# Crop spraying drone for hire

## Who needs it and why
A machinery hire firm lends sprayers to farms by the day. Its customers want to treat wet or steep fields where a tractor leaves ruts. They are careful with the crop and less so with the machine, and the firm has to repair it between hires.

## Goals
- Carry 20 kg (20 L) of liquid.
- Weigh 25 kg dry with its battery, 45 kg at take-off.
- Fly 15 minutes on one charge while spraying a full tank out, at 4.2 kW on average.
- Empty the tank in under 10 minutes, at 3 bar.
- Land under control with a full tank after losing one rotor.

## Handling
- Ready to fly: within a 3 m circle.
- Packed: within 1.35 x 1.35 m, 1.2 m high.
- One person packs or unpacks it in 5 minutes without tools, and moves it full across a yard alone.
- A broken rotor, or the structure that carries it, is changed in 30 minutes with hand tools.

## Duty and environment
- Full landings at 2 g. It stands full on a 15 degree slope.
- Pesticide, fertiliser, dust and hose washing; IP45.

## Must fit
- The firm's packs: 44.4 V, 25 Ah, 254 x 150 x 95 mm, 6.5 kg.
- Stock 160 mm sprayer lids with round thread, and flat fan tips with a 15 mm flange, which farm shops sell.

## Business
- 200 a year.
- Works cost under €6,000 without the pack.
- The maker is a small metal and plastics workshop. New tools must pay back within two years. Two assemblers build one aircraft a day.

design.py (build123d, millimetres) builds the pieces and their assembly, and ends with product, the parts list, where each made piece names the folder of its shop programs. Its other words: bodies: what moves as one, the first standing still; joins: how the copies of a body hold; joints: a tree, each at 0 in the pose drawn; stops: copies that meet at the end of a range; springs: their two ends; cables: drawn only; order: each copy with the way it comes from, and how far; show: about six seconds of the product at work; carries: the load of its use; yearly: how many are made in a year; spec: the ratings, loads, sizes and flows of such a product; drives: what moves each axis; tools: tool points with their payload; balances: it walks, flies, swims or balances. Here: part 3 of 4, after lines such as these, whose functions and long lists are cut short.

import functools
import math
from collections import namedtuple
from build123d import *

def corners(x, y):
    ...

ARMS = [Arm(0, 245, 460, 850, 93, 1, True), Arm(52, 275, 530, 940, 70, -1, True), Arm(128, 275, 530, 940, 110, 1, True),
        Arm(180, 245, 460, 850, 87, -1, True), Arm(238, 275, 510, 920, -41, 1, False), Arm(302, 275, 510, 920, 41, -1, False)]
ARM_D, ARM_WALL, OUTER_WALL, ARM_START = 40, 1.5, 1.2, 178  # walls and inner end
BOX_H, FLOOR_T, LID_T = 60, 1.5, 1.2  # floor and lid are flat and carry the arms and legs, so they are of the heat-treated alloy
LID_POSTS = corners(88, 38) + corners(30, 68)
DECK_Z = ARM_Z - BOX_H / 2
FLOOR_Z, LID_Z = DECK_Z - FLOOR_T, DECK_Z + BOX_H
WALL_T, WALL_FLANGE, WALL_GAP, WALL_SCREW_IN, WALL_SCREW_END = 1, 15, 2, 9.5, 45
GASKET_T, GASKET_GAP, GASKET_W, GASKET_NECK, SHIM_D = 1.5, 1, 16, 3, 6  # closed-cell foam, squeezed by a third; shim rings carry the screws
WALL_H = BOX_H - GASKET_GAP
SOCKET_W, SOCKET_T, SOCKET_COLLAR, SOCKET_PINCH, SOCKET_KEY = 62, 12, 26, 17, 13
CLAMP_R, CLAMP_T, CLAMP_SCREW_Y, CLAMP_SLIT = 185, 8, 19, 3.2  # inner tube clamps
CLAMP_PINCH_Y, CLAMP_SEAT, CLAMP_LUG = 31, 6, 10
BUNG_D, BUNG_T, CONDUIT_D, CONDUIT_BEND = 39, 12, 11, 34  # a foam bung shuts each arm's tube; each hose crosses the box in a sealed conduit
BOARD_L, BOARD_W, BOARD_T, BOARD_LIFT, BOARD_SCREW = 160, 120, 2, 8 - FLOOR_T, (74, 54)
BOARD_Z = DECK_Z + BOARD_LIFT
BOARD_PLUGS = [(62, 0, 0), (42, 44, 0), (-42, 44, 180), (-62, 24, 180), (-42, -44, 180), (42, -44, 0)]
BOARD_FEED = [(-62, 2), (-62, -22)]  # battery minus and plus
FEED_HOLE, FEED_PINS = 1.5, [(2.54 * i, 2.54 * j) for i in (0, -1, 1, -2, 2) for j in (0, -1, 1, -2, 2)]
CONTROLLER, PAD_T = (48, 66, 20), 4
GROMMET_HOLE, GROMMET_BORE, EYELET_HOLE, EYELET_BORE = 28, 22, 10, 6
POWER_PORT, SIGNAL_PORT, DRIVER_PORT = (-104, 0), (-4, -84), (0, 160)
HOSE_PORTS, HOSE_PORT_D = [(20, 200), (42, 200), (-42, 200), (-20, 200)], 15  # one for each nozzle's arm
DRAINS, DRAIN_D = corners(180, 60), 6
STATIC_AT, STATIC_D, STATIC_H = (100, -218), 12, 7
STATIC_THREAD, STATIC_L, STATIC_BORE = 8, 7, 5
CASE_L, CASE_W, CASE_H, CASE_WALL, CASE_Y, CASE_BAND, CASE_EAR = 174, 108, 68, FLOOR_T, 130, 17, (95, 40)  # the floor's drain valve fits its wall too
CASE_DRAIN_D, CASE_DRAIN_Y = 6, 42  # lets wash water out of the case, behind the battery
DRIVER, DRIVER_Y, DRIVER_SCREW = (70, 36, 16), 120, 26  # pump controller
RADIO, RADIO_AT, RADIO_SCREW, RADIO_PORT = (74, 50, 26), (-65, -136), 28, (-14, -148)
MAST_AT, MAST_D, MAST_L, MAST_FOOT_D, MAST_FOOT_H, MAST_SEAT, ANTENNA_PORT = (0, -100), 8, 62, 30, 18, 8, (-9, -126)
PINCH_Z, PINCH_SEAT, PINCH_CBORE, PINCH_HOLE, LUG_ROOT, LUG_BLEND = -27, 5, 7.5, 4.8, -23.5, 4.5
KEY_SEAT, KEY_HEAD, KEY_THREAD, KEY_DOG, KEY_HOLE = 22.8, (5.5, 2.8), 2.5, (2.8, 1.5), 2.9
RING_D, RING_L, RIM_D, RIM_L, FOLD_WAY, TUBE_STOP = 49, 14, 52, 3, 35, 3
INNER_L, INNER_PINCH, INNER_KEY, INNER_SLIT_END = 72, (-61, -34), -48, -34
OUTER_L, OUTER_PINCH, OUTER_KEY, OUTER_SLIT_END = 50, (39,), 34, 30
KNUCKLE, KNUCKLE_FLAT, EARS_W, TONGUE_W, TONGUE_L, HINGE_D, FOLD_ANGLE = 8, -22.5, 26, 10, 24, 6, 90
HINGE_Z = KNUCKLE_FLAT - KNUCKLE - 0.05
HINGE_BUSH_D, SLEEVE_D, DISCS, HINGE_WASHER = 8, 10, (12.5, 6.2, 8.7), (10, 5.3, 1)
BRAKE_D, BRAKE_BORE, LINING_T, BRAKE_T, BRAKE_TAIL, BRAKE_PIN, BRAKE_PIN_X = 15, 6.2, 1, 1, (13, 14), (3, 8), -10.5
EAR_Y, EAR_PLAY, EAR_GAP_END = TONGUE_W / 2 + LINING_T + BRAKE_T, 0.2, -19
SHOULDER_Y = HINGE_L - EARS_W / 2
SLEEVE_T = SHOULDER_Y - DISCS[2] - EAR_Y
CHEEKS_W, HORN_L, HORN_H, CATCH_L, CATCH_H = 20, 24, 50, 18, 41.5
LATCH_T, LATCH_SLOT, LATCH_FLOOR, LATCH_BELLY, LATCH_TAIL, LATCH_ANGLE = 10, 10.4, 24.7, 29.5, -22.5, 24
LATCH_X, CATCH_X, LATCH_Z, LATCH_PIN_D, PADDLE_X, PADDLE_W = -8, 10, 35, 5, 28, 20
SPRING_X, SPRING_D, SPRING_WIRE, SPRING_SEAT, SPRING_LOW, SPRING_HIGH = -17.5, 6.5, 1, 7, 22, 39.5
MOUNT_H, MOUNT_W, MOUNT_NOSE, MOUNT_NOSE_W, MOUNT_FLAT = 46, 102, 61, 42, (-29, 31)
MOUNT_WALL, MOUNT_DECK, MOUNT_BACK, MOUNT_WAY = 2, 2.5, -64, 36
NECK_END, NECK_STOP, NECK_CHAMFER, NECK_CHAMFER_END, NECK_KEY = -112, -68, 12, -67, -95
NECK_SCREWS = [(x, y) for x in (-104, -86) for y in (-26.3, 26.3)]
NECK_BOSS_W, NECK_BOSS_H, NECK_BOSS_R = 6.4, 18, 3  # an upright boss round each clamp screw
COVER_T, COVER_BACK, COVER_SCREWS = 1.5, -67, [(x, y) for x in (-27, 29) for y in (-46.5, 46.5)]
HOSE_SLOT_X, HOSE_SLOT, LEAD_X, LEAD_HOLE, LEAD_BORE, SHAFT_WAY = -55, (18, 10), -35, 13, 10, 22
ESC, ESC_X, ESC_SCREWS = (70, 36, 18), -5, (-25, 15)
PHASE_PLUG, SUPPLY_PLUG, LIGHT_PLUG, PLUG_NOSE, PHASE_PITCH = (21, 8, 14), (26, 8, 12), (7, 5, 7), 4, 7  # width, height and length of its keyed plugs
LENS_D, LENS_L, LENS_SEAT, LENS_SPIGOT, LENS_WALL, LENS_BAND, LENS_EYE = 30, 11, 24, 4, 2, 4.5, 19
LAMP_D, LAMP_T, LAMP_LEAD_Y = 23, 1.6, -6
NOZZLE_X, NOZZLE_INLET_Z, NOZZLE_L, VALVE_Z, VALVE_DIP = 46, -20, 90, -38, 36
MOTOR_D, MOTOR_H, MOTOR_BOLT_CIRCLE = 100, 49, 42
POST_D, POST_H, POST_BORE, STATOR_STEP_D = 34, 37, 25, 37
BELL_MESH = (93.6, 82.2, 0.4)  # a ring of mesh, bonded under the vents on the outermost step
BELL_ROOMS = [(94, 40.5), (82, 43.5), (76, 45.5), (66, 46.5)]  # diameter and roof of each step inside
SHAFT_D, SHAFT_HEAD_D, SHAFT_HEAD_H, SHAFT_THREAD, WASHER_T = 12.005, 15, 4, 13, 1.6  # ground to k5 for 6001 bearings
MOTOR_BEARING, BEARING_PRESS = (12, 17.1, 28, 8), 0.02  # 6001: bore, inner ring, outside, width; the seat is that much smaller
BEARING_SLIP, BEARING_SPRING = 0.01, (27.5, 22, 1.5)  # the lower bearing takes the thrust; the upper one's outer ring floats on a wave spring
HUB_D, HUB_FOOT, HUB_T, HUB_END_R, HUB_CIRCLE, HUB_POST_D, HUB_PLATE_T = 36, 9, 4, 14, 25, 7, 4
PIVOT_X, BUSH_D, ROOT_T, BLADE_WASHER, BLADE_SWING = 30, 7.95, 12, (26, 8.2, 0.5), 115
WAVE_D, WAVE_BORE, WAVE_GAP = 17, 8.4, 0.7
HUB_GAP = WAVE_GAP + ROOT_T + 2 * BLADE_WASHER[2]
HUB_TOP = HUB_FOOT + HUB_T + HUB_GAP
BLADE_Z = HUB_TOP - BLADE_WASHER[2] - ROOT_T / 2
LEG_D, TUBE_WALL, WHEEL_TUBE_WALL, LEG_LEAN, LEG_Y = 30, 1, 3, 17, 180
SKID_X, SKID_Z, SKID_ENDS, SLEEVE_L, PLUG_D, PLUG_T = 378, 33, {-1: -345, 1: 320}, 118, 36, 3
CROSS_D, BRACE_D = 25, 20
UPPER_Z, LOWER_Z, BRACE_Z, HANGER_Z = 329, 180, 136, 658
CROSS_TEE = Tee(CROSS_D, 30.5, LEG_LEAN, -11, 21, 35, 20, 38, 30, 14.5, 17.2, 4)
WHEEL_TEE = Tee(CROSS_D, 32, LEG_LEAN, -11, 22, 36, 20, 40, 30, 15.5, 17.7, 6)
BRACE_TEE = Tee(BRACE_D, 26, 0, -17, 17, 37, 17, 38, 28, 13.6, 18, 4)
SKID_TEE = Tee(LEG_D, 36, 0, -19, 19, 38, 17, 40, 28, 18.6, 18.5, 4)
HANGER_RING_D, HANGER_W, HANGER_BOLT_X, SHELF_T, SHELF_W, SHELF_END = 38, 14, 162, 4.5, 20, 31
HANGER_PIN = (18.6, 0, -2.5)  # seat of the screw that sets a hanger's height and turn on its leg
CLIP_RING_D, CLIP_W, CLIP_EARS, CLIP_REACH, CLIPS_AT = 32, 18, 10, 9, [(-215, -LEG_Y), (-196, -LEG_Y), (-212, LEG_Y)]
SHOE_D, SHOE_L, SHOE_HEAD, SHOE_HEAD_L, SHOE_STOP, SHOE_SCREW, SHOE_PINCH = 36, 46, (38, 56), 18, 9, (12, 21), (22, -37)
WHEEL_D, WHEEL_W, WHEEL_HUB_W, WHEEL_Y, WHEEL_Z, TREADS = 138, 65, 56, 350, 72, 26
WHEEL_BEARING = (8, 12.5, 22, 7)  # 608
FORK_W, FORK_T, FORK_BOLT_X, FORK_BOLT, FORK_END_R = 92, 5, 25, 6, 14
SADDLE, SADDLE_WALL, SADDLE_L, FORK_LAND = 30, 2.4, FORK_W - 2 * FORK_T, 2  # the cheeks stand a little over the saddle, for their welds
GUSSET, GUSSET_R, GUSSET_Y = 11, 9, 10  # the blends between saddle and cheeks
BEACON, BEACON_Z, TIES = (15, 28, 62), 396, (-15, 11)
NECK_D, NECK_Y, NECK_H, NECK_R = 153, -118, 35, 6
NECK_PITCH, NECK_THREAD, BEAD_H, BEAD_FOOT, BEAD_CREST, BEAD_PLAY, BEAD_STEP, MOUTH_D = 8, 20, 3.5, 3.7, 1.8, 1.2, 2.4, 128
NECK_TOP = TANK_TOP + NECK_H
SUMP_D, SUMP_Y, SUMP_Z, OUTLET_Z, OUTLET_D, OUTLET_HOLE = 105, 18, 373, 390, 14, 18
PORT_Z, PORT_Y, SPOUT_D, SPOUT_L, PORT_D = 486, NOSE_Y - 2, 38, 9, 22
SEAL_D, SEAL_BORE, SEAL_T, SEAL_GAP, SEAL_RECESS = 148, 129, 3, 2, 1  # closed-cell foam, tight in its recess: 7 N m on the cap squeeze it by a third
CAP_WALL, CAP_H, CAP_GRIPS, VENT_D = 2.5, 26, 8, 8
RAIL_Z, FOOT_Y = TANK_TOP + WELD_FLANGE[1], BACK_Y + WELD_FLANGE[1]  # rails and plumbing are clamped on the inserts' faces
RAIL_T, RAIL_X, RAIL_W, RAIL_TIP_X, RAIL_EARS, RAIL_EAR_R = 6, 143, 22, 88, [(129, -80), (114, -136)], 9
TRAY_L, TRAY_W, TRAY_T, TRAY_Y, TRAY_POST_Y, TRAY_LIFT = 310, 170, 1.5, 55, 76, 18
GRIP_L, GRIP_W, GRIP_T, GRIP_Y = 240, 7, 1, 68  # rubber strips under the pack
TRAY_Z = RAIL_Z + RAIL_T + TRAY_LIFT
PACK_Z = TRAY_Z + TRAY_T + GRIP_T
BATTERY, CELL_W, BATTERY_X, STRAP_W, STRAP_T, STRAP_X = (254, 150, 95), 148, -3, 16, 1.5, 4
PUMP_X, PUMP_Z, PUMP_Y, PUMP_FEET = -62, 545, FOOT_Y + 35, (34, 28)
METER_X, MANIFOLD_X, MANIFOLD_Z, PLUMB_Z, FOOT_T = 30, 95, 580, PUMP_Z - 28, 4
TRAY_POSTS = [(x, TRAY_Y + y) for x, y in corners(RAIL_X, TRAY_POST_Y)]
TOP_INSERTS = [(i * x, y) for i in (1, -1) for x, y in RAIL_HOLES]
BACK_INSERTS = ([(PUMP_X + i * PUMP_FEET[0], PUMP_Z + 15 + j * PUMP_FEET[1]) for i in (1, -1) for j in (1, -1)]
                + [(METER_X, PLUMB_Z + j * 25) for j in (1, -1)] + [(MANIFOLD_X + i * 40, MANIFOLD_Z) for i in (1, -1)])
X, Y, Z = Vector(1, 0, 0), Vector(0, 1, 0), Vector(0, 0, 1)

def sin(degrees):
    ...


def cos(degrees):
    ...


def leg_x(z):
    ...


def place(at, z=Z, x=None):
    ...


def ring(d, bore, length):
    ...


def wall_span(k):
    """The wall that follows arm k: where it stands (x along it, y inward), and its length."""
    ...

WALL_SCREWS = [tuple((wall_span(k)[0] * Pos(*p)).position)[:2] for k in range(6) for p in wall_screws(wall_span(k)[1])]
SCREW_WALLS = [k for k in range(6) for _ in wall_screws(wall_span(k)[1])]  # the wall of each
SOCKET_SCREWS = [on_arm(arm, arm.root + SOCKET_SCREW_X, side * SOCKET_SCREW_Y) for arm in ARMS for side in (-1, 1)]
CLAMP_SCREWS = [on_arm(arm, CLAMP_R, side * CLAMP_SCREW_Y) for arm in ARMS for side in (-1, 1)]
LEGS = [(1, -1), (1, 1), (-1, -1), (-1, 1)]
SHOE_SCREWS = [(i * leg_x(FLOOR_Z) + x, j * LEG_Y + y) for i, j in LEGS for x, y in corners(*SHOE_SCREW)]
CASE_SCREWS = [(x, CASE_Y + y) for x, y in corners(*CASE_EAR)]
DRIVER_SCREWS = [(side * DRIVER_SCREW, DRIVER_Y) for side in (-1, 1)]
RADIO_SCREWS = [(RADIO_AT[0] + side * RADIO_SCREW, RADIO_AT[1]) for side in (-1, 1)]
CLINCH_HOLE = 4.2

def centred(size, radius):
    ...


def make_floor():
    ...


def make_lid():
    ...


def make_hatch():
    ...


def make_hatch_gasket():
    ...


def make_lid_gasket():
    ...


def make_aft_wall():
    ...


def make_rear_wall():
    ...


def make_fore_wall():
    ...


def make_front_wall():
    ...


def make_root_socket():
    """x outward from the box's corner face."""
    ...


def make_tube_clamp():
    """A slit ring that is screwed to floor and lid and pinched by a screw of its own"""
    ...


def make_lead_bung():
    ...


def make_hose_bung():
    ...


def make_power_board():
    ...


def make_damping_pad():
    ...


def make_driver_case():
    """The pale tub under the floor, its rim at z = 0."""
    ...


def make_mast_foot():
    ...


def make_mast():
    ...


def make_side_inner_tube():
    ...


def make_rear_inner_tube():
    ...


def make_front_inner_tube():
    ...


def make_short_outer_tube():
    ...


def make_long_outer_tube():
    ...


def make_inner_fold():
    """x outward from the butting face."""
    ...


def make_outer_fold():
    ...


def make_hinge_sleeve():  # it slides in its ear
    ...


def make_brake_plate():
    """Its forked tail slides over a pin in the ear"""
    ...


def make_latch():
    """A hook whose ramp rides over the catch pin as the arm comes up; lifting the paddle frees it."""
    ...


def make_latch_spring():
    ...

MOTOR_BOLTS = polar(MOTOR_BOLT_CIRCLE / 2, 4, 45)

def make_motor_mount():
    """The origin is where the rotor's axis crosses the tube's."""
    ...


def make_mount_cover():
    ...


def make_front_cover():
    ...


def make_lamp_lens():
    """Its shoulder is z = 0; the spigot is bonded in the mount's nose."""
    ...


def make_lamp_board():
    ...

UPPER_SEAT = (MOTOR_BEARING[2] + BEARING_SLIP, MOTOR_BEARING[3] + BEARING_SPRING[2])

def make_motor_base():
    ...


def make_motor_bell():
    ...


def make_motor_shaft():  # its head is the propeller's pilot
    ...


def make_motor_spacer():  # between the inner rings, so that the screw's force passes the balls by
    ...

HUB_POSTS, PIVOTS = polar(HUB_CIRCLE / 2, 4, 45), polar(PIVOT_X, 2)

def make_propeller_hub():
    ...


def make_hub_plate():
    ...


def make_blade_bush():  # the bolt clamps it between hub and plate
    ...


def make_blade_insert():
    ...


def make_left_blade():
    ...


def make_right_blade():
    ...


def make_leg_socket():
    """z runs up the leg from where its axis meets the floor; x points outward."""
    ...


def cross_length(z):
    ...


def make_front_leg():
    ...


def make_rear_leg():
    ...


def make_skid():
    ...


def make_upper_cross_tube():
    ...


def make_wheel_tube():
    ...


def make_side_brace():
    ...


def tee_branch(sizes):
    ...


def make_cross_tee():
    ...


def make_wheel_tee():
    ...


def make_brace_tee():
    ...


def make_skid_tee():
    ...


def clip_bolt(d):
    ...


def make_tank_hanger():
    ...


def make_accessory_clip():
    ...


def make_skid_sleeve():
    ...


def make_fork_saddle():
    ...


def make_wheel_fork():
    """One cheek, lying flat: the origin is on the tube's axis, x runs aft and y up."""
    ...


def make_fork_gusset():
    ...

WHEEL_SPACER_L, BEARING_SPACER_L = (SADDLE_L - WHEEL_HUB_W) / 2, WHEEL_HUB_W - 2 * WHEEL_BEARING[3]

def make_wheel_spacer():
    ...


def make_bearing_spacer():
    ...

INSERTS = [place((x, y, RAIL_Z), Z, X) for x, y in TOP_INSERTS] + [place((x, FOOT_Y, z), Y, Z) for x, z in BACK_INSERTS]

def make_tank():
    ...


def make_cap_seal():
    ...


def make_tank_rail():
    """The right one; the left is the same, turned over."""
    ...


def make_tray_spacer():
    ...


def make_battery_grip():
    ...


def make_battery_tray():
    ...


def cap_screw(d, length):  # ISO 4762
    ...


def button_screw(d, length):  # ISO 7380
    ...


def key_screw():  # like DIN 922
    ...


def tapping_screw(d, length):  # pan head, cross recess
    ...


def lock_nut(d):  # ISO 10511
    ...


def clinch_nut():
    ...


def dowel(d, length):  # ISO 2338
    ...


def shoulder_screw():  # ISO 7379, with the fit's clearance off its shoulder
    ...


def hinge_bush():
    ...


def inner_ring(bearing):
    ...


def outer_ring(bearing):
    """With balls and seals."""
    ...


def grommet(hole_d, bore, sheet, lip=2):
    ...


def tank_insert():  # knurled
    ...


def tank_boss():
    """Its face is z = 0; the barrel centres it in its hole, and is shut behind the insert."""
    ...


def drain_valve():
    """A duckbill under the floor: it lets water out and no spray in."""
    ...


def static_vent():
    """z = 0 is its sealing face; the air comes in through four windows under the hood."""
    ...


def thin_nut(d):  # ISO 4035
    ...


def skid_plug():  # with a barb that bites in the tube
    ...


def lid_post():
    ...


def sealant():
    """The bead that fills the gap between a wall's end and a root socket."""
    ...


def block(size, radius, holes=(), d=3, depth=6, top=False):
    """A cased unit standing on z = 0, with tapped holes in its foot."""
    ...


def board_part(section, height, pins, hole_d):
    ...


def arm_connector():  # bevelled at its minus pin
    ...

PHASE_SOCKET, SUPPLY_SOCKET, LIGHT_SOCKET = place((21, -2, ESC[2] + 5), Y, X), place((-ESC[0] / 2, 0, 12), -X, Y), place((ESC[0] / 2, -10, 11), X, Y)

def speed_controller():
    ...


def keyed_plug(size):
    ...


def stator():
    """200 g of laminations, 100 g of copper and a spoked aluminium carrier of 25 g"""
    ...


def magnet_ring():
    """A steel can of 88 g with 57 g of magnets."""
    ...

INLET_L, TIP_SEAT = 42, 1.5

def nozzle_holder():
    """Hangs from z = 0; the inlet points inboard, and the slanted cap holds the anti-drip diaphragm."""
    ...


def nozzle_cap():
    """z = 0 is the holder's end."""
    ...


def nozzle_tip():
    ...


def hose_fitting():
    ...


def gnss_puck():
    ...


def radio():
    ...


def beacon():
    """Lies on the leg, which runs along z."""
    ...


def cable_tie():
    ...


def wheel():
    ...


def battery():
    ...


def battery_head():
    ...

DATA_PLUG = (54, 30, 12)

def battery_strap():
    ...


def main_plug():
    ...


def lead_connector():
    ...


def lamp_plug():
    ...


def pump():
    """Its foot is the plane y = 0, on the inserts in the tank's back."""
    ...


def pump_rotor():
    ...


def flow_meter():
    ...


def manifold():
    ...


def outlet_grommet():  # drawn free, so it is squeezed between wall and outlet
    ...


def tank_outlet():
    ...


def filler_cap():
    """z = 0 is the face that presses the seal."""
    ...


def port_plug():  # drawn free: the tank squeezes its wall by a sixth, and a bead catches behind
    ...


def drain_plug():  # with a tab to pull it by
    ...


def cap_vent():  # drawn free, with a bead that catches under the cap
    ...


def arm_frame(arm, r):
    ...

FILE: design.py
def leg_frame(i, j, z, x=None):
    """z runs up the leg, x outward."""
    return place((i * leg_x(z), j * LEG_Y, z), (-i * sin(LEG_LEAN), 0, cos(LEG_LEAN)), x or (i * cos(LEG_LEAN), 0, sin(LEG_LEAN)))


def each(frames, *spots):
    return [frame * spot for frame in frames for spot in spots]


def upright(spots, z, way=Z):
    return [place((x, y, z), way, X) for x, y in spots]


TURN, FLIP = Rot(0, 0, 180), Rot(180, 0, 0)
ROOTS, FOLDS, MOUNTS = ([arm_frame(arm, getattr(arm, r)) for arm in ARMS] for r in ("root", "fold", "rotor"))
MOTORS = each(MOUNTS, Pos(0, 0, MOUNT_H / 2))
ROTORS = [motor * Rot(0, 0, arm.blades - arm.heading) for motor, arm in zip(MOTORS, ARMS)]
HUBS = each(ROTORS, Pos(0, 0, MOTOR_H))
BLADES = each(HUBS, Pos(PIVOT_X, 0, BLADE_Z), TURN * Pos(PIVOT_X, 0, BLADE_Z))
BUSHES = each(BLADES, Pos(0, 0, HUB_FOOT + HUB_T - BLADE_Z))
COVERS = each(MOUNTS, Pos(0, 0, -MOUNT_H / 2 - COVER_T))
NOZZLES = [cover * Pos(NOZZLE_X, 0, 0) for cover, arm in zip(COVERS, ARMS) if arm.nozzle]
CONTROLLERS, HINGES = each(COVERS, Pos(ESC_X, 0, COVER_T)), each(FOLDS, place((0, 0, HINGE_Z), Y, X))
CLAMPS, BUNGS = [arm_frame(arm, CLAMP_R) for arm in ARMS], [arm_frame(arm, ARM_START) * place((0, 0, 0), X, Y) for arm in ARMS]
LENSES = each(MOUNTS, place((MOUNT_NOSE, 0, 0), X, Y))
INNER_TUBES, OUTER_TUBES = [arm_frame(arm, ARM_START) for arm in ARMS], each(FOLDS, Pos(TUBE_STOP, 0, 0))
WALLS = [Pos(0, 0, DECK_Z) * wall_span(k)[0] for k in range(6)]

SHOES = [leg_frame(i, j, FLOOR_Z) for i, j in LEGS]
CROSS_TEES = [(leg_frame(i, j, UPPER_Z) * TURN, i) for j in (-1, 1) for i in (1, -1)]
WHEEL_TEES = [(leg_frame(i, 1, LOWER_Z) * TURN, i) for i in (1, -1)]
BRACE_TEES = [(leg_frame(i, j, BRACE_Z, (0, -j, 0)), i * j) for i, j in LEGS]
SKID_TEES = [(place((i * SKID_X, j * LEG_Y, SKID_Z), Y * i, (-i * sin(LEG_LEAN), 0, cos(LEG_LEAN))), 1) for i, j in LEGS]
LEG_TUBES = [frame * Pos(SKID_TEE.stop, 0, 0) for frame, _ in SKID_TEES]
HANGERS = [leg_frame(i, j, HANGER_Z) * TURN for i, j in LEGS]
CLIPS = [place((x, y, UPPER_Z), X * (1 if y < 0 else -1), (0, -y, 0)) for x, y in CLIPS_AT]
AXLE = place((0, WHEEL_Y, WHEEL_Z), X, Y)
PACK = Pos(BATTERY_X, TRAY_Y, PACK_Z)
LID_TOP, BOARD_TOP = LID_Z + LID_T, BOARD_Z + BOARD_T
MAIN_PLUG = Pos(-243, -25, 738) * Rot(0, 0, 40) * Rot(0, -22, 0)
CONNECTORS = [Pos(-250, -146, 650) * Rot(0, 28, 0), Pos(-256, -156, 610) * Rot(0, 8, 0), Pos(-271, -176, 606) * Rot(0, 28, 0)]
LAMP_PLUG = Pos(108, -130, 800) * Rot(0, -22, 0)
TERMINAL, HINGE_SIDES = (16, 16, 20), each(HINGES, Pos(), FLIP)


def tee_bolts(tees, sizes, nut=False):
    return [frame * place(tee_branch(sizes) * sizes.bolt + Y * (way * sizes.pad), Y * way) for frame, side in tees for way in [-side if nut else side]]


def clip_bolts(frames, d, way):
    return each(frames, place((-clip_bolt(d), way * CLIP_EARS / 2, 0), Y * way))


def pinch_screws(frames, xs):
    return each(frames, *[place((x, PINCH_SEAT, PINCH_Z), Y) for x in xs])


def pick(places, *numbers):
    return [places[n] for n in numbers]


PLACES = {
    # centre box
    "Floor": [Pos(0, 0, FLOOR_Z)], "Lid": [Pos(0, 0, LID_Z)], "Lid gasket": [Pos(0, 0, LID_Z - (GASKET_T + GASKET_GAP) / 2)],
    "Aft wall": pick(WALLS, 0, 2), "Rear wall": pick(WALLS, 1), "Fore wall": pick(WALLS, 3, 5), "Front wall": pick(WALLS, 4),
    "Clinch nut": upright(WALL_SCREWS, DECK_Z + WALL_T) + upright(WALL_SCREWS, DECK_Z + WALL_H - WALL_T, -Z) + upright(CASE_SCREWS, DECK_Z),
    "Wall screw": upright(WALL_SCREWS, FLOOR_Z, -Z) + upright(WALL_SCREWS, LID_TOP),
    "Gasket shim": upright(WALL_SCREWS, DECK_Z + WALL_H) + upright(LID_POSTS, LID_TOP),
    "Corner sealant": [where * Pos(0, 0, WALL_H / 2) * Rot(0, end, 0) * Pos(wall_span(k)[1] / 2, 0, 0) for k, where in enumerate(WALLS) for end in (180, 0)],
    "Lid post": upright(LID_POSTS, DECK_Z), "Post screw": upright(LID_POSTS, FLOOR_Z, -Z),
    "Hatch gasket": [Pos(0, 0, LID_TOP + (GASKET_GAP - GASKET_T) / 2)], "Hatch": [Pos(0, 0, LID_TOP + GASKET_GAP)], "Hatch screw": upright(LID_POSTS, LID_TOP + GASKET_GAP + LID_T),
    "Root socket": ROOTS, "Socket screw": upright(SOCKET_SCREWS, FLOOR_Z, -Z) + upright(SOCKET_SCREWS, LID_TOP),
    "Root pinch screw": pinch_screws(ROOTS, [SOCKET_PINCH]), "Root key screw": each(ROOTS, Pos(SOCKET_KEY, 0, KEY_SEAT)),
    "Tube clamp": CLAMPS, "Clamp screw": upright(CLAMP_SCREWS, FLOOR_Z, -Z) + upright(CLAMP_SCREWS, LID_TOP), "Clamp bolt": each(CLAMPS, Pos(0, CLAMP_PINCH_Y, CLAMP_SEAT)),
    "Hose bung": [b for b, arm in zip(BUNGS, ARMS) if arm.nozzle], "Lead bung": [b for b, arm in zip(BUNGS, ARMS) if not arm.nozzle],
    "Hose grommet": upright(HOSE_PORTS, FLOOR_Z), "Drain valve": upright(DRAINS, FLOOR_Z),
    "Standoff": upright(corners(*BOARD_SCREW), FLOOR_Z), "Power board": [Pos(0, 0, BOARD_Z)], "Board screw": upright(corners(*BOARD_SCREW), BOARD_TOP),
    "Arm connector": [Pos(x, y, BOARD_TOP) * Rot(0, 0, turn) for x, y, turn in BOARD_PLUGS], "Feed terminal": upright(BOARD_FEED, BOARD_TOP),
    "Damping pad": [Pos(0, 0, BOARD_TOP)], "Flight controller": [Pos(0, 0, BOARD_TOP + PAD_T)],
    "Floor grommet": upright([POWER_PORT, SIGNAL_PORT, DRIVER_PORT], FLOOR_Z), "Lid grommet": upright([RADIO_PORT, ANTENNA_PORT], LID_Z),
    "Pump driver": upright([(0, DRIVER_Y)], FLOOR_Z, -Z), "Driver screw": upright(DRIVER_SCREWS, DECK_Z),
    "Driver case": [Pos(0, CASE_Y, FLOOR_Z)], "Case valve": [Pos(0, CASE_Y + CASE_DRAIN_Y, FLOOR_Z - CASE_H)], "Case screw": upright(CASE_SCREWS, FLOOR_Z - 2.5, -Z),
    "Static vent": upright([STATIC_AT], LID_TOP), "Vent nut": upright([STATIC_AT], LID_Z, -Z),
    "Radio": upright([RADIO_AT], LID_TOP), "Radio screw": upright(RADIO_SCREWS, LID_Z, -Z),
    "Mast foot": upright([MAST_AT], LID_TOP), "Mast screw": upright([MAST_AT], LID_Z, -Z),
    "Mast": [place((*MAST_AT, LID_TOP + MAST_FOOT_H - MAST_SEAT), -X, Z)], "Antenna": upright([MAST_AT], LID_TOP + MAST_FOOT_H - MAST_SEAT + MAST_L - 12),
    # arms
    "Side inner tube": pick(INNER_TUBES, 0, 3), "Rear inner tube": pick(INNER_TUBES, 1, 2), "Front inner tube": pick(INNER_TUBES, 4, 5),
    "Short outer tube": pick(OUTER_TUBES, 0, 3), "Long outer tube": pick(OUTER_TUBES, 1, 2, 4, 5),
    "Inner fold": FOLDS, "Outer fold": FOLDS, "Latch": FOLDS, "Latch spring": each(FOLDS, Pos(SPRING_X, 0, SPRING_LOW)),
    "Hinge pin": each(HINGES, FLIP * Pos(0, 0, EARS_W / 2)), "Hinge bush": HINGES, "Hinge sleeve": each(HINGES, Pos(0, 0, EAR_Y)),
    "Brake lining": each(HINGE_SIDES, Pos(0, 0, TONGUE_W / 2)), "Brake plate": each(HINGE_SIDES, Pos(0, 0, EAR_Y - BRAKE_T)), "Brake pin": each(HINGE_SIDES, Pos(BRAKE_PIN_X, 0, (TONGUE_W + LINING_T) / 2)),
    "Hinge springs": each(HINGES, Pos(0, 0, EAR_Y + SLEEVE_T)), "Hinge washer": each(HINGES, Pos(0, 0, SHOULDER_Y)), "Hinge nut": each(HINGES, Pos(0, 0, SHOULDER_Y + HINGE_WASHER[2])),
    "Latch pin": each(FOLDS, place((LATCH_X, -CHEEKS_W / 2, LATCH_Z), Y)), "Catch pin": each(FOLDS, place((CATCH_X, -CHEEKS_W / 2, LATCH_Z), Y)),
    "Inner pinch screw": pinch_screws(FOLDS, INNER_PINCH), "Outer pinch screw": pinch_screws(FOLDS, OUTER_PINCH),
    "Inner key screw": each(FOLDS, Pos(INNER_KEY, 0, KEY_SEAT)), "Outer key screw": each(FOLDS, Pos(OUTER_KEY, 0, KEY_SEAT)),
    "Motor mount": MOUNTS, "Mount clamp screw": each(MOUNTS, *upright(NECK_SCREWS, NECK_BOSS_H / 2)), "Mount key screw": each(MOUNTS, Pos(NECK_KEY, 0, MOUNT_H / 2)),
    "Mount cover": COVERS[:4], "Front cover": COVERS[4:], "Cover screw": each(COVERS, *upright(COVER_SCREWS, 0, -Z)),
    "Phase plug": each(CONTROLLERS, PHASE_SOCKET), "Supply plug": each(CONTROLLERS, SUPPLY_SOCKET), "Light plug": each(CONTROLLERS, LIGHT_SOCKET),
    "Speed controller": CONTROLLERS, "Controller screw": each(COVERS, *upright([(x, 0) for x in ESC_SCREWS], 0, -Z)),
    "Lamp lens": LENSES, "Lamp board": each(LENSES, Pos(0, 0, -LENS_SPIGOT - LAMP_T)),
    "Nozzle holder": NOZZLES, "Nozzle screw": each(NOZZLES, Pos(0, 0, COVER_T)), "Nozzle cap": each(NOZZLES, Pos(0, 0, -NOZZLE_L)), "Nozzle tip": each(NOZZLES, Pos(0, 0, -NOZZLE_L)),
    "Hose fitting": each(NOZZLES, place((-INLET_L, 0, NOZZLE_INLET_Z), -X, Y)),
    # motors and propellers
    "Motor grommet": each(MOTORS, Pos(LEAD_X, 0, -MOUNT_DECK)), "Motor base": MOTORS, "Stator": MOTORS, "Motor screw": each(MOTORS, *upright(MOTOR_BOLTS, -MOUNT_DECK, -Z)),
    "Motor bearing outer": each(MOTORS, Pos(), Pos(0, 0, POST_H - MOTOR_BEARING[3])), "Motor bearing inner": each(MOTORS, Pos(), Pos(0, 0, POST_H - MOTOR_BEARING[3])),
    "Bearing spring": each(MOTORS, Pos(0, 0, POST_H - UPPER_SEAT[1])),
    "Motor spacer": each(ROTORS, Pos(0, 0, MOTOR_BEARING[3])), "Magnet ring": ROTORS, "Motor bell": ROTORS, "Bell mesh": each(ROTORS, Pos(0, 0, BELL_ROOMS[0][1] - BELL_MESH[2])), "Motor shaft": ROTORS, "Shaft washer": each(ROTORS, FLIP), "Shaft screw": each(ROTORS, FLIP * Pos(0, 0, WASHER_T)),
    "Propeller hub": HUBS, "Hub plate": each(HUBS, Pos(0, 0, HUB_TOP)), "Hub screw": each(HUBS, *upright(HUB_POSTS, HUB_TOP + HUB_PLATE_T)),
    "Left blade": [b for k, b in enumerate(BLADES) if ARMS[k // 2].spin > 0], "Right blade": [b for k, b in enumerate(BLADES) if ARMS[k // 2].spin < 0],
    "Blade insert": BLADES, "Blade bush": BUSHES, "Wave washer": BUSHES, "Lower blade washer": each(BUSHES, Pos(0, 0, WAVE_GAP)), "Upper blade washer": each(BLADES, Pos(0, 0, ROOT_T / 2)),
    "Blade bolt": each(BUSHES, Pos(0, 0, HUB_GAP + HUB_PLATE_T)), "Blade nut": each(BUSHES, FLIP * Pos(0, 0, HUB_T)),
    # landing gear
    "Leg socket": SHOES, "Leg socket screw": upright(SHOE_SCREWS, DECK_Z), "Leg pinch screw": each(SHOES, *[place((PINCH_SEAT, side * SHOE_PINCH[0], SHOE_PINCH[1]), X) for side in (-1, 1)]),
    "Front leg": LEG_TUBES[::2], "Rear leg": LEG_TUBES[1::2], "Skid": [place((i * SKID_X, SKID_ENDS[-1], SKID_Z), (-i * sin(LEG_LEAN), 0, cos(LEG_LEAN)), Y) for i in (1, -1)],
    "Skid sleeve": [place((i * SKID_X, SKID_ENDS[j], SKID_Z), Z, Y * -j) for i, j in LEGS], "Skid plug": [place((i * SKID_X, SKID_ENDS[j], SKID_Z), Y * j) for i, j in LEGS],
    "Upper cross tube": [Pos(-cross_length(UPPER_Z) / 2, j * LEG_Y, UPPER_Z) for j in (-1, 1)], "Wheel tube": [Pos(-cross_length(LOWER_Z) / 2, LEG_Y, LOWER_Z)],
    "Side brace": [leg_frame(i, -1, BRACE_Z, (0, 1, 0)) * Pos(BRACE_TEE.stop, 0, 0) for i in (1, -1)],
    "Cross tee": [frame for frame, _ in CROSS_TEES], "Cross tee bolt": tee_bolts(CROSS_TEES, CROSS_TEE), "Cross tee nut": tee_bolts(CROSS_TEES, CROSS_TEE, True),
    "Wheel tee": [frame for frame, _ in WHEEL_TEES], "Wheel tee bolt": tee_bolts(WHEEL_TEES, WHEEL_TEE), "Wheel tee nut": tee_bolts(WHEEL_TEES, WHEEL_TEE, True),
    "Brace tee": [frame for frame, _ in BRACE_TEES], "Brace tee bolt": tee_bolts(BRACE_TEES, BRACE_TEE), "Brace tee nut": tee_bolts(BRACE_TEES, BRACE_TEE, True),
    "Skid tee": [frame for frame, _ in SKID_TEES], "Skid tee bolt": tee_bolts(SKID_TEES, SKID_TEE), "Skid tee nut": tee_bolts(SKID_TEES, SKID_TEE, True),
    "Tee screw": [frame * place(-X * sizes.back, -X, Y) for tees, sizes in ((CROSS_TEES, CROSS_TEE), (WHEEL_TEES, WHEEL_TEE), (BRACE_TEES, BRACE_TEE), (SKID_TEES, SKID_TEE)) for frame, _ in tees],
    "Tank hanger": HANGERS, "Hanger screw": each(HANGERS, place(HANGER_PIN, X, Y)), "Hanger bolt": clip_bolts(HANGERS, LEG_D, 1), "Hanger nut": clip_bolts(HANGERS, LEG_D, -1),
    "Accessory clip": CLIPS, "Clip bolt": clip_bolts(CLIPS, CROSS_D, 1), "Clip nut": clip_bolts(CLIPS, CROSS_D, -1),
    "Fork saddle": [Pos(0, LEG_Y, LOWER_Z)], "Wheel fork": [place((x, LEG_Y, LOWER_Z), X, Y) for x in (SADDLE_L / 2, -FORK_W / 2)],
    "Fork gusset": [place((i * SADDLE_L / 2, LEG_Y + GUSSET_Y + i * FORK_T / 2, LOWER_Z - SADDLE / 2), Y * -i, X * -i) for i in (1, -1)],
    "Fork bolt": upright([(i * FORK_BOLT_X, LEG_Y) for i in (1, -1)], LOWER_Z + SADDLE / 2), "Fork nut": upright([(i * FORK_BOLT_X, LEG_Y) for i in (1, -1)], LOWER_Z - SADDLE / 2, -Z),
    "Wheel": [AXLE], "Bearing spacer": [AXLE * Pos(0, 0, -BEARING_SPACER_L / 2)], "Wheel spacer": each([AXLE, AXLE * FLIP], Pos(0, 0, WHEEL_HUB_W / 2)),
    "Wheel bearing outer": each([AXLE, AXLE * FLIP], Pos(0, 0, BEARING_SPACER_L / 2)), "Wheel bearing inner": each([AXLE, AXLE * FLIP], Pos(0, 0, BEARING_SPACER_L / 2)),
    "Axle bolt": [AXLE * Pos(0, 0, FORK_W / 2)], "Axle nut": [AXLE * FLIP * Pos(0, 0, FORK_W / 2)],
    "Status lamp": [leg_frame(1, -1, BEACON_Z)], "Cable tie": each([leg_frame(1, -1, BEACON_Z)], *[Pos(0, 0, z) for z in TIES]),
    # tank, plumbing and battery
    "Tank": [Pos()], "Tank boss": INSERTS, "Tank insert": INSERTS,
    "Cap seal": [Pos(0, NECK_Y, NECK_TOP + SEAL_GAP - SEAL_T)], "Filler cap": [Pos(0, NECK_Y, NECK_TOP + SEAL_GAP)], "Cap vent": [Pos(0, NECK_Y, NECK_TOP + SEAL_GAP + 12 + CAP_WALL)],
    "Port plug": [place((0, PORT_Y, PORT_Z), -Y)], "Drain plug": [place((0, SUMP_Y, SUMP_Z), -Z, Y)],
    "Outlet grommet": [place((0, SUMP_Y + SUMP_D / 2, OUTLET_Z), Y)], "Tank outlet": [place((0, SUMP_Y + SUMP_D / 2 + 2, OUTLET_Z), Y)],
    "Tank rail": [Pos(0, 0, RAIL_Z), Pos(0, 0, RAIL_Z + RAIL_T) * Rot(0, 180, 0)], "Rail screw": upright(TOP_INSERTS, RAIL_Z + RAIL_T),
    "Shelf screw": upright([(i * HANGER_BOLT_X, j * LEG_Y) for i, j in LEGS], RAIL_Z - SHELF_T, -Z),
    "Tray spacer": upright(TRAY_POSTS, RAIL_Z + RAIL_T), "Battery tray": [Pos(0, TRAY_Y, TRAY_Z)], "Tray screw": upright(TRAY_POSTS, TRAY_Z + TRAY_T),
    "Battery grip": upright([(BATTERY_X, TRAY_Y + side * GRIP_Y) for side in (-1, 1)], TRAY_Z + TRAY_T),
    "Pump": [Pos(PUMP_X, FOOT_Y, PUMP_Z)], "Pump rotor": [Pos(PUMP_X, PUMP_Y, PUMP_Z)], "Flow meter": [Pos(METER_X, FOOT_Y, PLUMB_Z)], "Manifold": [Pos(MANIFOLD_X, FOOT_Y, MANIFOLD_Z)],
    "Plumbing screw": [place((x, FOOT_Y + FOOT_T, z), Y) for x, z in BACK_INSERTS],
    "Battery": [PACK], "Battery head": [PACK], "Battery data plug": [Pos(STRAP_X, TRAY_Y, PACK_Z + BATTERY[2])], "Battery strap": [Pos(STRAP_X, TRAY_Y, PACK_Z)],
    "Main plug": [MAIN_PLUG], "Lead connector": CONNECTORS, "Lamp plug": [LAMP_PLUG],
}


def copies(name, piece):
    return [where * piece for where in PLACES[name]]


if __name__ == "__main__":
    assembly = Compound(children=[
        *copies("Floor", make_floor()),  # Floor
        *copies("Lid", make_lid()),  # Lid
        *copies("Lid gasket", make_lid_gasket()),  # Lid gasket
        *copies("Gasket shim", ring(SHIM_D, 3.1, GASKET_GAP)),  # Gasket shim
        *copies("Corner sealant", sealant()),  # Corner sealant
        *copies("Lid post", lid_post()),  # Lid post
        *copies("Post screw", button_screw(3, 8)),  # Post screw
        *copies("Hatch gasket", make_hatch_gasket()),  # Hatch gasket
        *copies("Hatch", make_hatch()),  # Hatch
        *copies("Hatch screw", button_screw(3, 10)),  # Hatch screw
        *copies("Aft wall", make_aft_wall()),  # Aft wall
        *copies("Rear wall", make_rear_wall()),  # Rear wall
        *copies("Fore wall", make_fore_wall()),  # Fore wall
        *copies("Front wall", make_front_wall()),  # Front wall
        *copies("Clinch nut", clinch_nut()),  # Clinch nut
        *copies("Wall screw", button_screw(3, 6)),  # Wall screw
        *copies("Root socket", make_root_socket()),  # Root socket
        *copies("Socket screw", cap_screw(4, 10)),  # Socket screw
        *copies("Root pinch screw", cap_screw(4, 12)),  # Root pinch screw
        *copies("Root key screw", key_screw()),  # Root key screw
        *copies("Tube clamp", make_tube_clamp()),  # Tube clamp
        *copies("Clamp bolt", cap_screw(4, 16)),  # Clamp bolt
        *copies("Clamp screw", button_screw(4, 10)),  # Clamp screw
        *copies("Hose bung", make_hose_bung()),  # Hose bung
        *copies("Lead bung", make_lead_bung()),  # Lead bung
        *copies("Hose grommet", grommet(HOSE_PORT_D, CONDUIT_D, FLOOR_T, 1.5)),  # Hose grommet
        *copies("Drain valve", drain_valve()),  # Drain valve
        *copies("Standoff", ring(CLINCH_HOLE, 3, 8)),  # Standoff
        *copies("Power board", make_power_board()),  # Power board
        *copies("Board screw", button_screw(3, 6)),  # Board screw
        *copies("Arm connector", arm_connector()),  # Arm connector
        *copies("Feed terminal", board_part(centred(TERMINAL, 1), TERMINAL[2], FEED_PINS, FEED_HOLE)),  # Feed terminal
        *copies("Damping pad", make_damping_pad()),  # Damping pad
        *copies("Flight controller", block(CONTROLLER, 4, top=True)),  # Flight controller
        *copies("Floor grommet", grommet(GROMMET_HOLE, GROMMET_BORE, FLOOR_T)),  # Floor grommet
        *copies("Lid grommet", grommet(EYELET_HOLE, EYELET_BORE, LID_T, 1)),  # Lid grommet
        *copies("Pump driver", block(DRIVER, 3, (-DRIVER_SCREW, DRIVER_SCREW))),  # Pump driver
        *copies("Driver screw", button_screw(3, 6)),  # Driver screw
        *copies("Driver case", make_driver_case()),  # Driver case
        *copies("Case valve", drain_valve()),  # Case valve
        *copies("Case screw", cap_screw(3, 6)),  # Case screw
        *copies("Static vent", static_vent()),  # Static vent
        *copies("Vent nut", thin_nut(STATIC_THREAD)),  # Vent nut
        *copies("Radio", radio()),  # Radio
        *copies("Radio screw", button_screw(3, 6)),  # Radio screw
        *copies("Mast foot", make_mast_foot()),  # Mast foot
        *copies("Mast screw", button_screw(5, 10)),  # Mast screw
        *copies("Mast", make_mast()),  # Mast
        *copies("Antenna", gnss_puck()),  # Antenna
        *copies("Side inner tube", make_side_inner_tube()),  # Side inner tube
        *copies("Rear inner tube", make_rear_inner_tube()),  # Rear inner tube
        *copies("Front inner tube", make_front_inner_tube()),  # Front inner tube
        *copies("Short outer tube", make_short_outer_tube()),  # Short outer tube
        *copies("Long outer tube", make_long_outer_tube()),  # Long outer tube
        *copies("Inner fold", make_inner_fold()),  # Inner fold
        *copies("Outer fold", make_outer_fold()),  # Outer fold
        *copies("Latch", make_latch()),  # Latch
        *copies("Latch spring", make_latch_spring()),  # Latch spring
        *copies("Hinge pin", shoulder_screw()),  # Hinge pin
        *copies("Hinge bush", hinge_bush()),  # Hinge bush
        *copies("Brake lining", ring(BRAKE_D, BRAKE_BORE, LINING_T)),  # Brake lining
        *copies("Brake plate", make_brake_plate()),  # Brake plate
        *copies("Brake pin", dowel(*BRAKE_PIN)),  # Brake pin
        *copies("Hinge sleeve", make_hinge_sleeve()),  # Hinge sleeve
        *copies("Hinge springs", ring(*DISCS)),  # Hinge springs
        *copies("Hinge washer", ring(*HINGE_WASHER)),  # Hinge washer
        *copies("Hinge nut", lock_nut(5)),  # Hinge nut
        *copies("Latch pin", dowel(LATCH_PIN_D, CHEEKS_W)),  # Latch pin
        *copies("Catch pin", dowel(LATCH_PIN_D, CHEEKS_W)),  # Catch pin
        *copies("Inner pinch screw", cap_screw(4, 12)),  # Inner pinch screw
        *copies("Outer pinch screw", cap_screw(4, 12)),  # Outer pinch screw
        *copies("Inner key screw", key_screw()),  # Inner key screw
        *copies("Outer key screw", key_screw()),  # Outer key screw
        *copies("Motor mount", make_motor_mount()),  # Motor mount
        *copies("Mount clamp screw", cap_screw(3, 16)),  # Mount clamp screw
        *copies("Mount key screw", key_screw()),  # Mount key screw
        *copies("Mount cover", make_mount_cover()),  # Mount cover
        *copies("Front cover", make_front_cover()),  # Front cover
        *copies("Cover screw", button_screw(3, 8)),  # Cover screw
        *copies("Speed controller", speed_controller()),  # Speed controller
        *copies("Phase plug", keyed_plug(PHASE_PLUG)),  # Phase plug
        *copies("Supply plug", keyed_plug(SUPPLY_PLUG)),  # Supply plug
        *copies("Light plug", keyed_plug(LIGHT_PLUG)),  # Light plug
        *copies("Controller screw", button_screw(3, 6)),  # Controller screw
        *copies("Lamp lens", make_lamp_lens()),  # Lamp lens
        *copies("Lamp board", make_lamp_board()),  # Lamp board
        *copies("Nozzle holder", nozzle_holder()),  # Nozzle holder
        *copies("Nozzle screw", button_screw(6, 10)),  # Nozzle screw
        *copies("Nozzle cap", nozzle_cap()),  # Nozzle cap
        *copies("Nozzle tip", nozzle_tip()),  # Nozzle tip
        *copies("Hose fitting", hose_fitting()),  # Hose fitting
        *copies("Motor grommet", grommet(LEAD_HOLE, LEAD_BORE, MOUNT_DECK, 1)),  # Motor grommet
        *copies("Motor base", make_motor_base()),  # Motor base
        *copies("Stator", stator()),  # Stator
        *copies("Motor screw", cap_screw(4, 10)),  # Motor screw
        *copies("Motor bearing outer", outer_ring(MOTOR_BEARING)),  # Motor bearing outer
        *copies("Motor bearing inner", inner_ring(MOTOR_BEARING)),  # Motor bearing inner
        *copies("Bearing spring", ring(*BEARING_SPRING)),  # Bearing spring
        *copies("Motor spacer", make_motor_spacer()),  # Motor spacer
        *copies("Magnet ring", magnet_ring()),  # Magnet ring
        *copies("Motor bell", make_motor_bell()),  # Motor bell
        *copies("Bell mesh", ring(*BELL_MESH)),  # Bell mesh
        *copies("Motor shaft", make_motor_shaft()),  # Motor shaft
        *copies("Shaft washer", ring(16, 8.4, WASHER_T)),  # Shaft washer
        *copies("Shaft screw", button_screw(8, 12)),  # Shaft screw
        *copies("Propeller hub", make_propeller_hub()),  # Propeller hub
        *copies("Hub plate", make_hub_plate()),  # Hub plate
        *copies("Hub screw", cap_screw(3, 40)),  # Hub screw
        *copies("Left blade", make_left_blade()),  # Left blade
        *copies("Right blade", make_right_blade()),  # Right blade

        *copies("Blade insert", make_blade_insert()),  # Blade insert
        *copies("Blade bush", make_blade_bush()),  # Blade bush
        *copies("Lower blade washer", ring(*BLADE_WASHER)),  # Lower blade washer
        *copies("Upper blade washer", ring(*BLADE_WASHER)),  # Upper blade washer
        *copies("Wave washer", ring(WAVE_D, WAVE_BORE, WAVE_GAP)),  # Wave washer
        *copies("Blade bolt", button_screw(5, 30)),  # Blade bolt
        *copies("Blade nut", lock_nut(5)),  # Blade nut
        *copies("Leg socket", make_leg_socket()),  # Leg socket
        *copies("Leg socket screw", button_screw(4, 10)),  # Leg socket screw
        *copies("Leg pinch screw", cap_screw(4, 12)),  # Leg pinch screw
        *copies("Front leg", make_front_leg()),  # Front leg
        *copies("Rear leg", make_rear_leg()),  # Rear leg
        *copies("Skid", make_skid()),  # Skid
        *copies("Skid sleeve", make_skid_sleeve()),  # Skid sleeve
        *copies("Skid plug", skid_plug()),  # Skid plug
        *copies("Upper cross tube", make_upper_cross_tube()),  # Upper cross tube
        *copies("Wheel tube", make_wheel_tube()),  # Wheel tube
        *copies("Side brace", make_side_brace()),  # Side brace
        *copies("Cross tee", make_cross_tee()),  # Cross tee
        *copies("Cross tee bolt", button_screw(4, 35)),  # Cross tee bolt
        *copies("Cross tee nut", lock_nut(4)),  # Cross tee nut
        *copies("Wheel tee", make_wheel_tee()),  # Wheel tee
        *copies("Wheel tee bolt", button_screw(6, 40)),  # Wheel tee bolt
        *copies("Wheel tee nut", lock_nut(6)),  # Wheel tee nut
        *copies("Brace tee", make_brace_tee()),  # Brace tee
        *copies("Brace tee bolt", button_screw(4, 35)),  # Brace tee bolt
        *copies("Brace tee nut", lock_nut(4)),  # Brace tee nut
        *copies("Skid tee", make_skid_tee()),  # Skid tee
        *copies("Skid tee bolt", button_screw(4, 45)),  # Skid tee bolt
        *copies("Skid tee nut", lock_nut(4)),  # Skid tee nut
        *copies("Tee screw", tapping_screw(2.9, 6.5)),  # Tee screw
        *copies("Tank hanger", make_tank_hanger()),  # Tank hanger
        *copies("Hanger screw", tapping_screw(2.9, 6.5)),  # Hanger screw
        *copies("Hanger bolt", button_screw(4, 16)),  # Hanger bolt
        *copies("Hanger nut", lock_nut(4)),  # Hanger nut
        *copies("Accessory clip", make_accessory_clip()),  # Accessory clip
        *copies("Clip bolt", button_screw(4, 16)),  # Clip bolt
        *copies("Clip nut", lock_nut(4)),  # Clip nut
        *copies("Fork saddle", make_fork_saddle()),  # Fork saddle
        *copies("Wheel fork", make_wheel_fork()),  # Wheel fork
        *copies("Fork gusset", make_fork_gusset()),  # Fork gusset
        *copies("Fork bolt", button_screw(FORK_BOLT, 40)),  # Fork bolt
        *copies("Fork nut", lock_nut(FORK_BOLT)),  # Fork nut
        *copies("Wheel", wheel()),  # Wheel
        *copies("Bearing spacer", make_bearing_spacer()),  # Bearing spacer
        *copies("Wheel spacer", make_wheel_spacer()),  # Wheel spacer
        *copies("Wheel bearing outer", outer_ring(WHEEL_BEARING)),  # Wheel bearing outer
        *copies("Wheel bearing inner", inner_ring(WHEEL_BEARING)),  # Wheel bearing inner
        *copies("Axle bolt", cap_screw(8, 110)),  # Axle bolt
        *copies("Axle nut", lock_nut(8)),  # Axle nut
        *copies("Status lamp", beacon()),  # Status lamp
        *copies("Cable tie", cable_tie()),  # Cable tie
        *copies("Tank", make_tank()),  # Tank
        *copies("Tank boss", tank_boss()),  # Tank boss
        *copies("Tank insert", tank_insert()),  # Tank insert
        *copies("Cap seal", make_cap_seal()),  # Cap seal
        *copies("Filler cap", filler_cap()),  # Filler cap
        *copies("Cap vent", cap_vent()),  # Cap vent
        *copies("Port plug", port_plug()),  # Port plug
        *copies("Drain plug", drain_plug()),  # Drain plug
        *copies("Outlet grommet", outlet_grommet()),  # Outlet grommet
        *copies("Tank outlet", tank_outlet()),  # Tank outlet
        *copies("Tank rail", make_tank_rail()),  # Tank rail
        *copies("Rail screw", button_screw(5, 16)),  # Rail screw
        *copies("Shelf screw", cap_screw(4, 10)),  # Shelf screw
        *copies("Tray spacer", make_tray_spacer()),  # Tray spacer
        *copies("Battery tray", make_battery_tray()),  # Battery tray
        *copies("Tray screw", button_screw(4, 25)),  # Tray screw
        *copies("Battery grip", make_battery_grip()),  # Battery grip
        *copies("Pump", pump()),  # Pump
        *copies("Pump rotor", pump_rotor()),  # Pump rotor
        *copies("Flow meter", flow_meter()),  # Flow meter
        *copies("Manifold", manifold()),  # Manifold
        *copies("Plumbing screw", button_screw(5, 12)),  # Plumbing screw
        *copies("Battery", battery()),  # Battery
        *copies("Battery head", battery_head()),  # Battery head
        *copies("Battery data plug", block(DATA_PLUG, 3)),  # Battery data plug
        *copies("Battery strap", battery_strap()),  # Battery strap
        *copies("Main plug", main_plug()),  # Main plug
        *copies("Lead connector", lead_connector()),  # Lead connector
        *copies("Lamp plug", lamp_plug()),  # Lamp plug
    ])


# ---------------------------------------------------------------- names of the copies
def every(name):
    return [f"{name}-{n + 1}" for n in range(len(PLACES[name]))]


def share(name, k, parts=6):
    """The copies that belong to arm (or blade, or leg) number k of so many."""
    count = len(PLACES[name]) // parts
    return every(name)[k * count:(k + 1) * count]


def one(name, k=0):
    return f"{name}-{k + 1}"


def frame_of(copy):
    name, _, number = copy.rpartition("-")
    return PLACES[name][int(number) - 1]


def point(frame, *p):
    return [round(v, 3) for v in (frame * Pos(*p)).position]


def heading(frame, way):
    return [round(v, 6) for v in (frame * Pos(way)).position - frame.position]


INNER_TUBE = ["Side inner tube-1", "Rear inner tube-1", "Rear inner tube-2", "Side inner tube-2", "Front inner tube-1", "Front inner tube-2"]
OUTER_TUBE = ["Short outer tube-1", "Long outer tube-1", "Long outer tube-2", "Short outer tube-2", "Long outer tube-3", "Long outer tube-4"]
BLADE = [one("Left blade" if ARMS[b // 2].spin > 0 else "Right blade", b // 4 * 2 + b % 2) for b in range(12)]
WALL = ["Aft wall-1", "Rear wall-1", "Aft wall-2", "Fore wall-1", "Front wall-1", "Fore wall-2"]
BUNG = every("Hose bung") + every("Lead bung")
COVER = every("Mount cover") + every("Front cover")
CONTROLLER_PIECES = ("Speed controller", "Phase plug", "Supply plug", "Light plug")
NOZZLE_PIECES = ("Nozzle holder", "Nozzle screw", "Nozzle cap", "Nozzle tip", "Hose fitting")
LEG = ["Front leg-1", "Rear leg-1", "Front leg-2", "Rear leg-2"]
TEE_LEGS = dict(zip(every("Wheel tee") + every("Cross tee"), [1, 3, 0, 2, 1, 3]))  # the leg of each milled tee
CROSS_TUBE = ["Upper cross tube-1", "Upper cross tube-2", "Wheel tube-1"]

# ---------------------------------------------------------------- bodies, joints and joins
bodies, joints, stops, springs, drives = {"frame": ["Floor-1"]}, [], [], [], []
NUT_SHEETS = dict(zip(every("Clinch nut"), [WALL[k] for k in 2 * SCREW_WALLS] + ["Floor-1"] * len(CASE_SCREWS)))
joins = [[nut, sheet, "press"] for nut, sheet in NUT_SHEETS.items()]  # nuts and standoffs are clinched: the sheet flows into their groove
joins += [[one("Corner sealant", n), WALL[n // 2], "glue"] for n in range(12)]
# Every screw in a metal thread has thread locker, and every pressed bearing ring retaining compound; the other bolts have lock nuts
for k, arm in enumerate(ARMS):
    n, fold = k + 1, FOLDS[k]
    bodies[f"arm {n}"] = [OUTER_TUBE[k], COVER[k]] + [one(name, k) for name in NOZZLE_PIECES if arm.nozzle] + [c for name in (
        "Outer fold", "Catch pin", "Outer pinch screw", "Outer key screw", "Motor mount", "Mount clamp screw", "Mount key screw", "Cover screw", *CONTROLLER_PIECES,
        "Hinge bush", "Brake lining", "Bearing spring", "Controller screw", "Lamp lens", "Lamp board", "Motor grommet", "Motor base", "Stator", "Motor screw", "Motor bearing outer") for c in share(name, k)]
    bodies[f"latch {n}"] = [one("Latch", k)]
    bodies[f"rotor {n}"] = [c for name in ("Motor bell", "Bell mesh", "Magnet ring", "Motor shaft", "Motor bearing inner", "Motor spacer", "Shaft washer", "Shaft screw", "Propeller hub", "Hub plate", "Hub screw",
                                           "Blade bush", "Wave washer", "Lower blade washer", "Upper blade washer", "Blade bolt", "Blade nut") for c in share(name, k)]
    joints += [{"name": f"latch {n}", "type": "hinge", "on": "frame", "moves": f"latch {n}", "at": point(fold, LATCH_X, 0, LATCH_Z), "axis": heading(fold, -Y), "range": [0, LATCH_ANGLE]},
               {"name": f"fold {n}", "type": "hinge", "on": "frame", "moves": f"arm {n}", "at": point(fold, 0, 0, HINGE_Z), "axis": heading(fold, Y), "range": [0, FOLD_ANGLE],
                "after": {f"latch {n}": LATCH_ANGLE}, "holds_by": [one("Latch", k), one("Catch pin", k)]},
               {"name": f"rotor {n}", "type": "hinge", "on": f"arm {n}", "moves": f"rotor {n}", "at": point(MOTORS[k], 0, 0, POST_H / 2), "axis": [0, 0, arm.spin]}]
    for b in (2 * k, 2 * k + 1):
        name = f"blade {n}{'ab'[b % 2]}"
        bodies[name] = [BLADE[b], one("Blade insert", b)]
        joins.append([*bodies[name], "overmould"])
        joints.append({"name": name, "type": "hinge", "on": f"rotor {n}", "moves": name, "at": point(BLADES[b], 0, 0, 0), "axis": [0, 0, arm.spin], "range": [-BLADE_SWING, BLADE_SWING],
                       "holds_by": [one("Upper blade washer", b), BLADE[b]]})
    stops += [{"joint": f"fold {n}", "at": angle, "between": [one("Outer fold", k), one("Inner fold", k)]} for angle in (0, FOLD_ANGLE)]
    stops += [{"joint": f"latch {n}", "at": angle, "between": [one("Latch", k), one("Inner fold", k)]} for angle in (0, LATCH_ANGLE)]
    springs.append({"copy": one("Latch spring", k), "from": ["frame", point(fold, SPRING_X, 0, SPRING_LOW)], "to": [f"latch {n}", point(fold, SPRING_X, 0, SPRING_HIGH)]})
    drives.append({"joint": f"rotor {n}", "by": [one("Stator", k), one("Magnet ring", k)], "rated": 3.5, "peak": 5.7, "speed": 24000})
    joins += [[c, INNER_TUBE[k], "clamp"] for c in (one("Root socket", k), one("Inner fold", k), one("Tube clamp", k))] + [[BUNG[k], INNER_TUBE[k], "press"]]
    joins += [[one(name, k), OUTER_TUBE[k], "clamp"] for name in ("Outer fold", "Motor mount")]
    joins += [[one(a, k), one(b, k), how] for a, b, how in (
        ("Latch pin", "Inner fold", "press"), ("Catch pin", "Outer fold", "press"), ("Stator", "Motor base", "glue"), ("Motor grommet", "Motor mount", "press"),
        ("Magnet ring", "Motor bell", "glue"), ("Bell mesh", "Motor bell", "glue"), ("Motor shaft", "Motor bell", "press"), ("Lamp lens", "Motor mount", "glue"), ("Lamp board", "Lamp lens", "glue"))]
    joins += [[one("Motor bearing outer", 2 * k), one("Motor base", k), "press"]] + [[c, one("Motor shaft", k), "press"] for c in share("Motor bearing inner", k)]
    joins += [[c, one(half, k), how] for name, half, how in (("Hinge bush", "Outer fold", "press"), ("Brake lining", "Outer fold", "glue"), ("Brake pin", "Inner fold", "press")) for c in share(name, k)]
for g in range(4):
    leg, skid = LEG[g], one("Skid", g // 2)
    joins += [[one(name, g), leg, "clamp"] for name in ("Leg socket", "Tank hanger", "Brace tee", "Skid tee")]
    joins += [[one("Skid sleeve", g), skid, "press"], [one("Skid plug", g), skid, "press"]]
joins += [[c, LEG[g], "clamp"] for c, g in TEE_LEGS.items()]  # cross tubes and braces are pinned by their tees' bolts
joins += [[c, "Fork saddle-1", "weld"] for c in every("Wheel fork") + every("Fork gusset")] + [[one("Fork gusset", n), one("Wheel fork", n), "weld"] for n in (0, 1)]
joins += [[c, CROSS_TUBE[y > 0], "clamp"] for c, (_, y) in zip(every("Accessory clip"), CLIPS_AT)]
# Grommets and plugs snap in by their lips, pad and grips are self-adhesive, and the strap shuts by hook and loop
joins += [[c, other, how] for name, other, how in (
    ("Standoff", "Floor-1", "press"), ("Floor grommet", "Floor-1", "press"), ("Hose grommet", "Floor-1", "press"), ("Drain valve", "Floor-1", "press"), ("Case valve", "Driver case-1", "press"),
    ("Lid grommet", "Lid-1", "press"), ("Arm connector", "Power board-1", "solder"), ("Feed terminal", "Power board-1", "solder"),
    ("Damping pad", "Power board-1", "glue"), ("Flight controller", "Damping pad-1", "glue"), ("Mast", "Mast foot-1", "glue"), ("Antenna", "Mast-1", "glue"),
    ("Wheel bearing outer", "Wheel-1", "press"), ("Cable tie", LEG[0], "tie"), ("Cable tie", "Status lamp-1", "tie"), ("Tank boss", "Tank-1", "weld"), ("Port plug", "Tank-1", "press"),
    ("Outlet grommet", "Tank-1", "press"), ("Tank outlet", "Outlet grommet-1", "press"), ("Drain plug", "Tank-1", "press"), ("Cap vent", "Filler cap-1", "press"),
    ("Cap seal", "Filler cap-1", "press"), ("Battery grip", "Battery tray-1", "glue"), ("Battery strap", "Battery-1", "tie")) for c in every(name)]
bodies["wheel"], bodies["pump"] = ["Wheel-1", *every("Wheel bearing outer")], ["Pump rotor-1"]
joints += [{"name": "wheel", "type": "hinge", "on": "frame", "moves": "wheel", "at": [0, WHEEL_Y, WHEEL_Z], "axis": [1, 0, 0]},
           {"name": "pump", "type": "hinge", "on": "frame", "moves": "pump", "at": [PUMP_X, PUMP_Y, PUMP_Z + 40], "axis": [0, 0, 1]}]
bodies["cap"] = ["Filler cap-1", "Cap seal-1", "Cap vent-1"]
joints.append({"name": "cap", "type": "screw", "on": "frame", "moves": "cap", "at": [0, NECK_Y, NECK_TOP], "axis": [0, 0, 1], "pitch": NECK_PITCH, "range": [0, 720], "comes_out": True,
               "holds_by": ["Cap seal-1", "Tank-1"]})
drives.append({"joint": "pump", "by": ["Pump-1", "Pump rotor-1"], "rated": 0.2, "peak": 0.4, "speed": 21000})


# ---------------------------------------------------------------- order of assembly
def put(names, way=Z, travel=30, **words):
    """One step for each direction; way is given in each copy's own frame."""
    steps = {}
    for copy in [names] if isinstance(names, str) else names:
        steps.setdefault(tuple(heading(frame_of(copy), way)), []).append(copy)
    return [{"put": group, "from": list(direction), "travel": travel, **words} for direction, group in steps.items()]


def together(names, way=Z, travel=30):
    return [{"put": names, "from": heading(frame_of(names[0]), way), "travel": travel}]


def group(name, first, steps, direction, travel, **words):
    return [{"group": name, "steps": [{"put": [first]}, *steps]}, {"put": [f"@{name}"], "from": list(direction), "travel": travel, **words}]


def bolted(name, numbers, bolt="bolt"):
    return put([one(f"{name} {bolt}", n) for n in numbers], Z, 50) + put([one(f"{name} nut", n) for n in numbers], Z, 15)


def clinched(sheet):
    return put([nut for nut, its_sheet in NUT_SHEETS.items() if its_sheet == sheet], Z, 8)


def side_frame(i):
    """Two legs with their fittings, the brace between them and the skid."""
    def leg(g):
        steps = put(one("Skid tee", g), -X, 40)
        for copy in [one("Brace tee", g)] + [c for c in TEE_LEGS if TEE_LEGS[c] == g] + [one("Tank hanger", g), one("Leg socket", g)]:
            steps += put(copy, Z, 800 if "tee" in copy else 260)
        return steps + put(one("Hanger screw", g), Z, 12) + bolted("Hanger", [g]) + put(share("Leg pinch screw", g, 4))
    front, rear = 2 * i, 2 * i + 1
    return (leg(front) + put(one("Side brace", i), X, 40) + group(f"rear leg {i + 1}", LEG[rear], leg(rear), Y, 60) + bolted("Brace tee", [front, rear])
            + put(one("Skid", i), X, 600) + bolted("Skid tee", [front, rear]) + put(share("Skid sleeve", i, 2), -X, 150) + put(share("Skid plug", i, 2)))
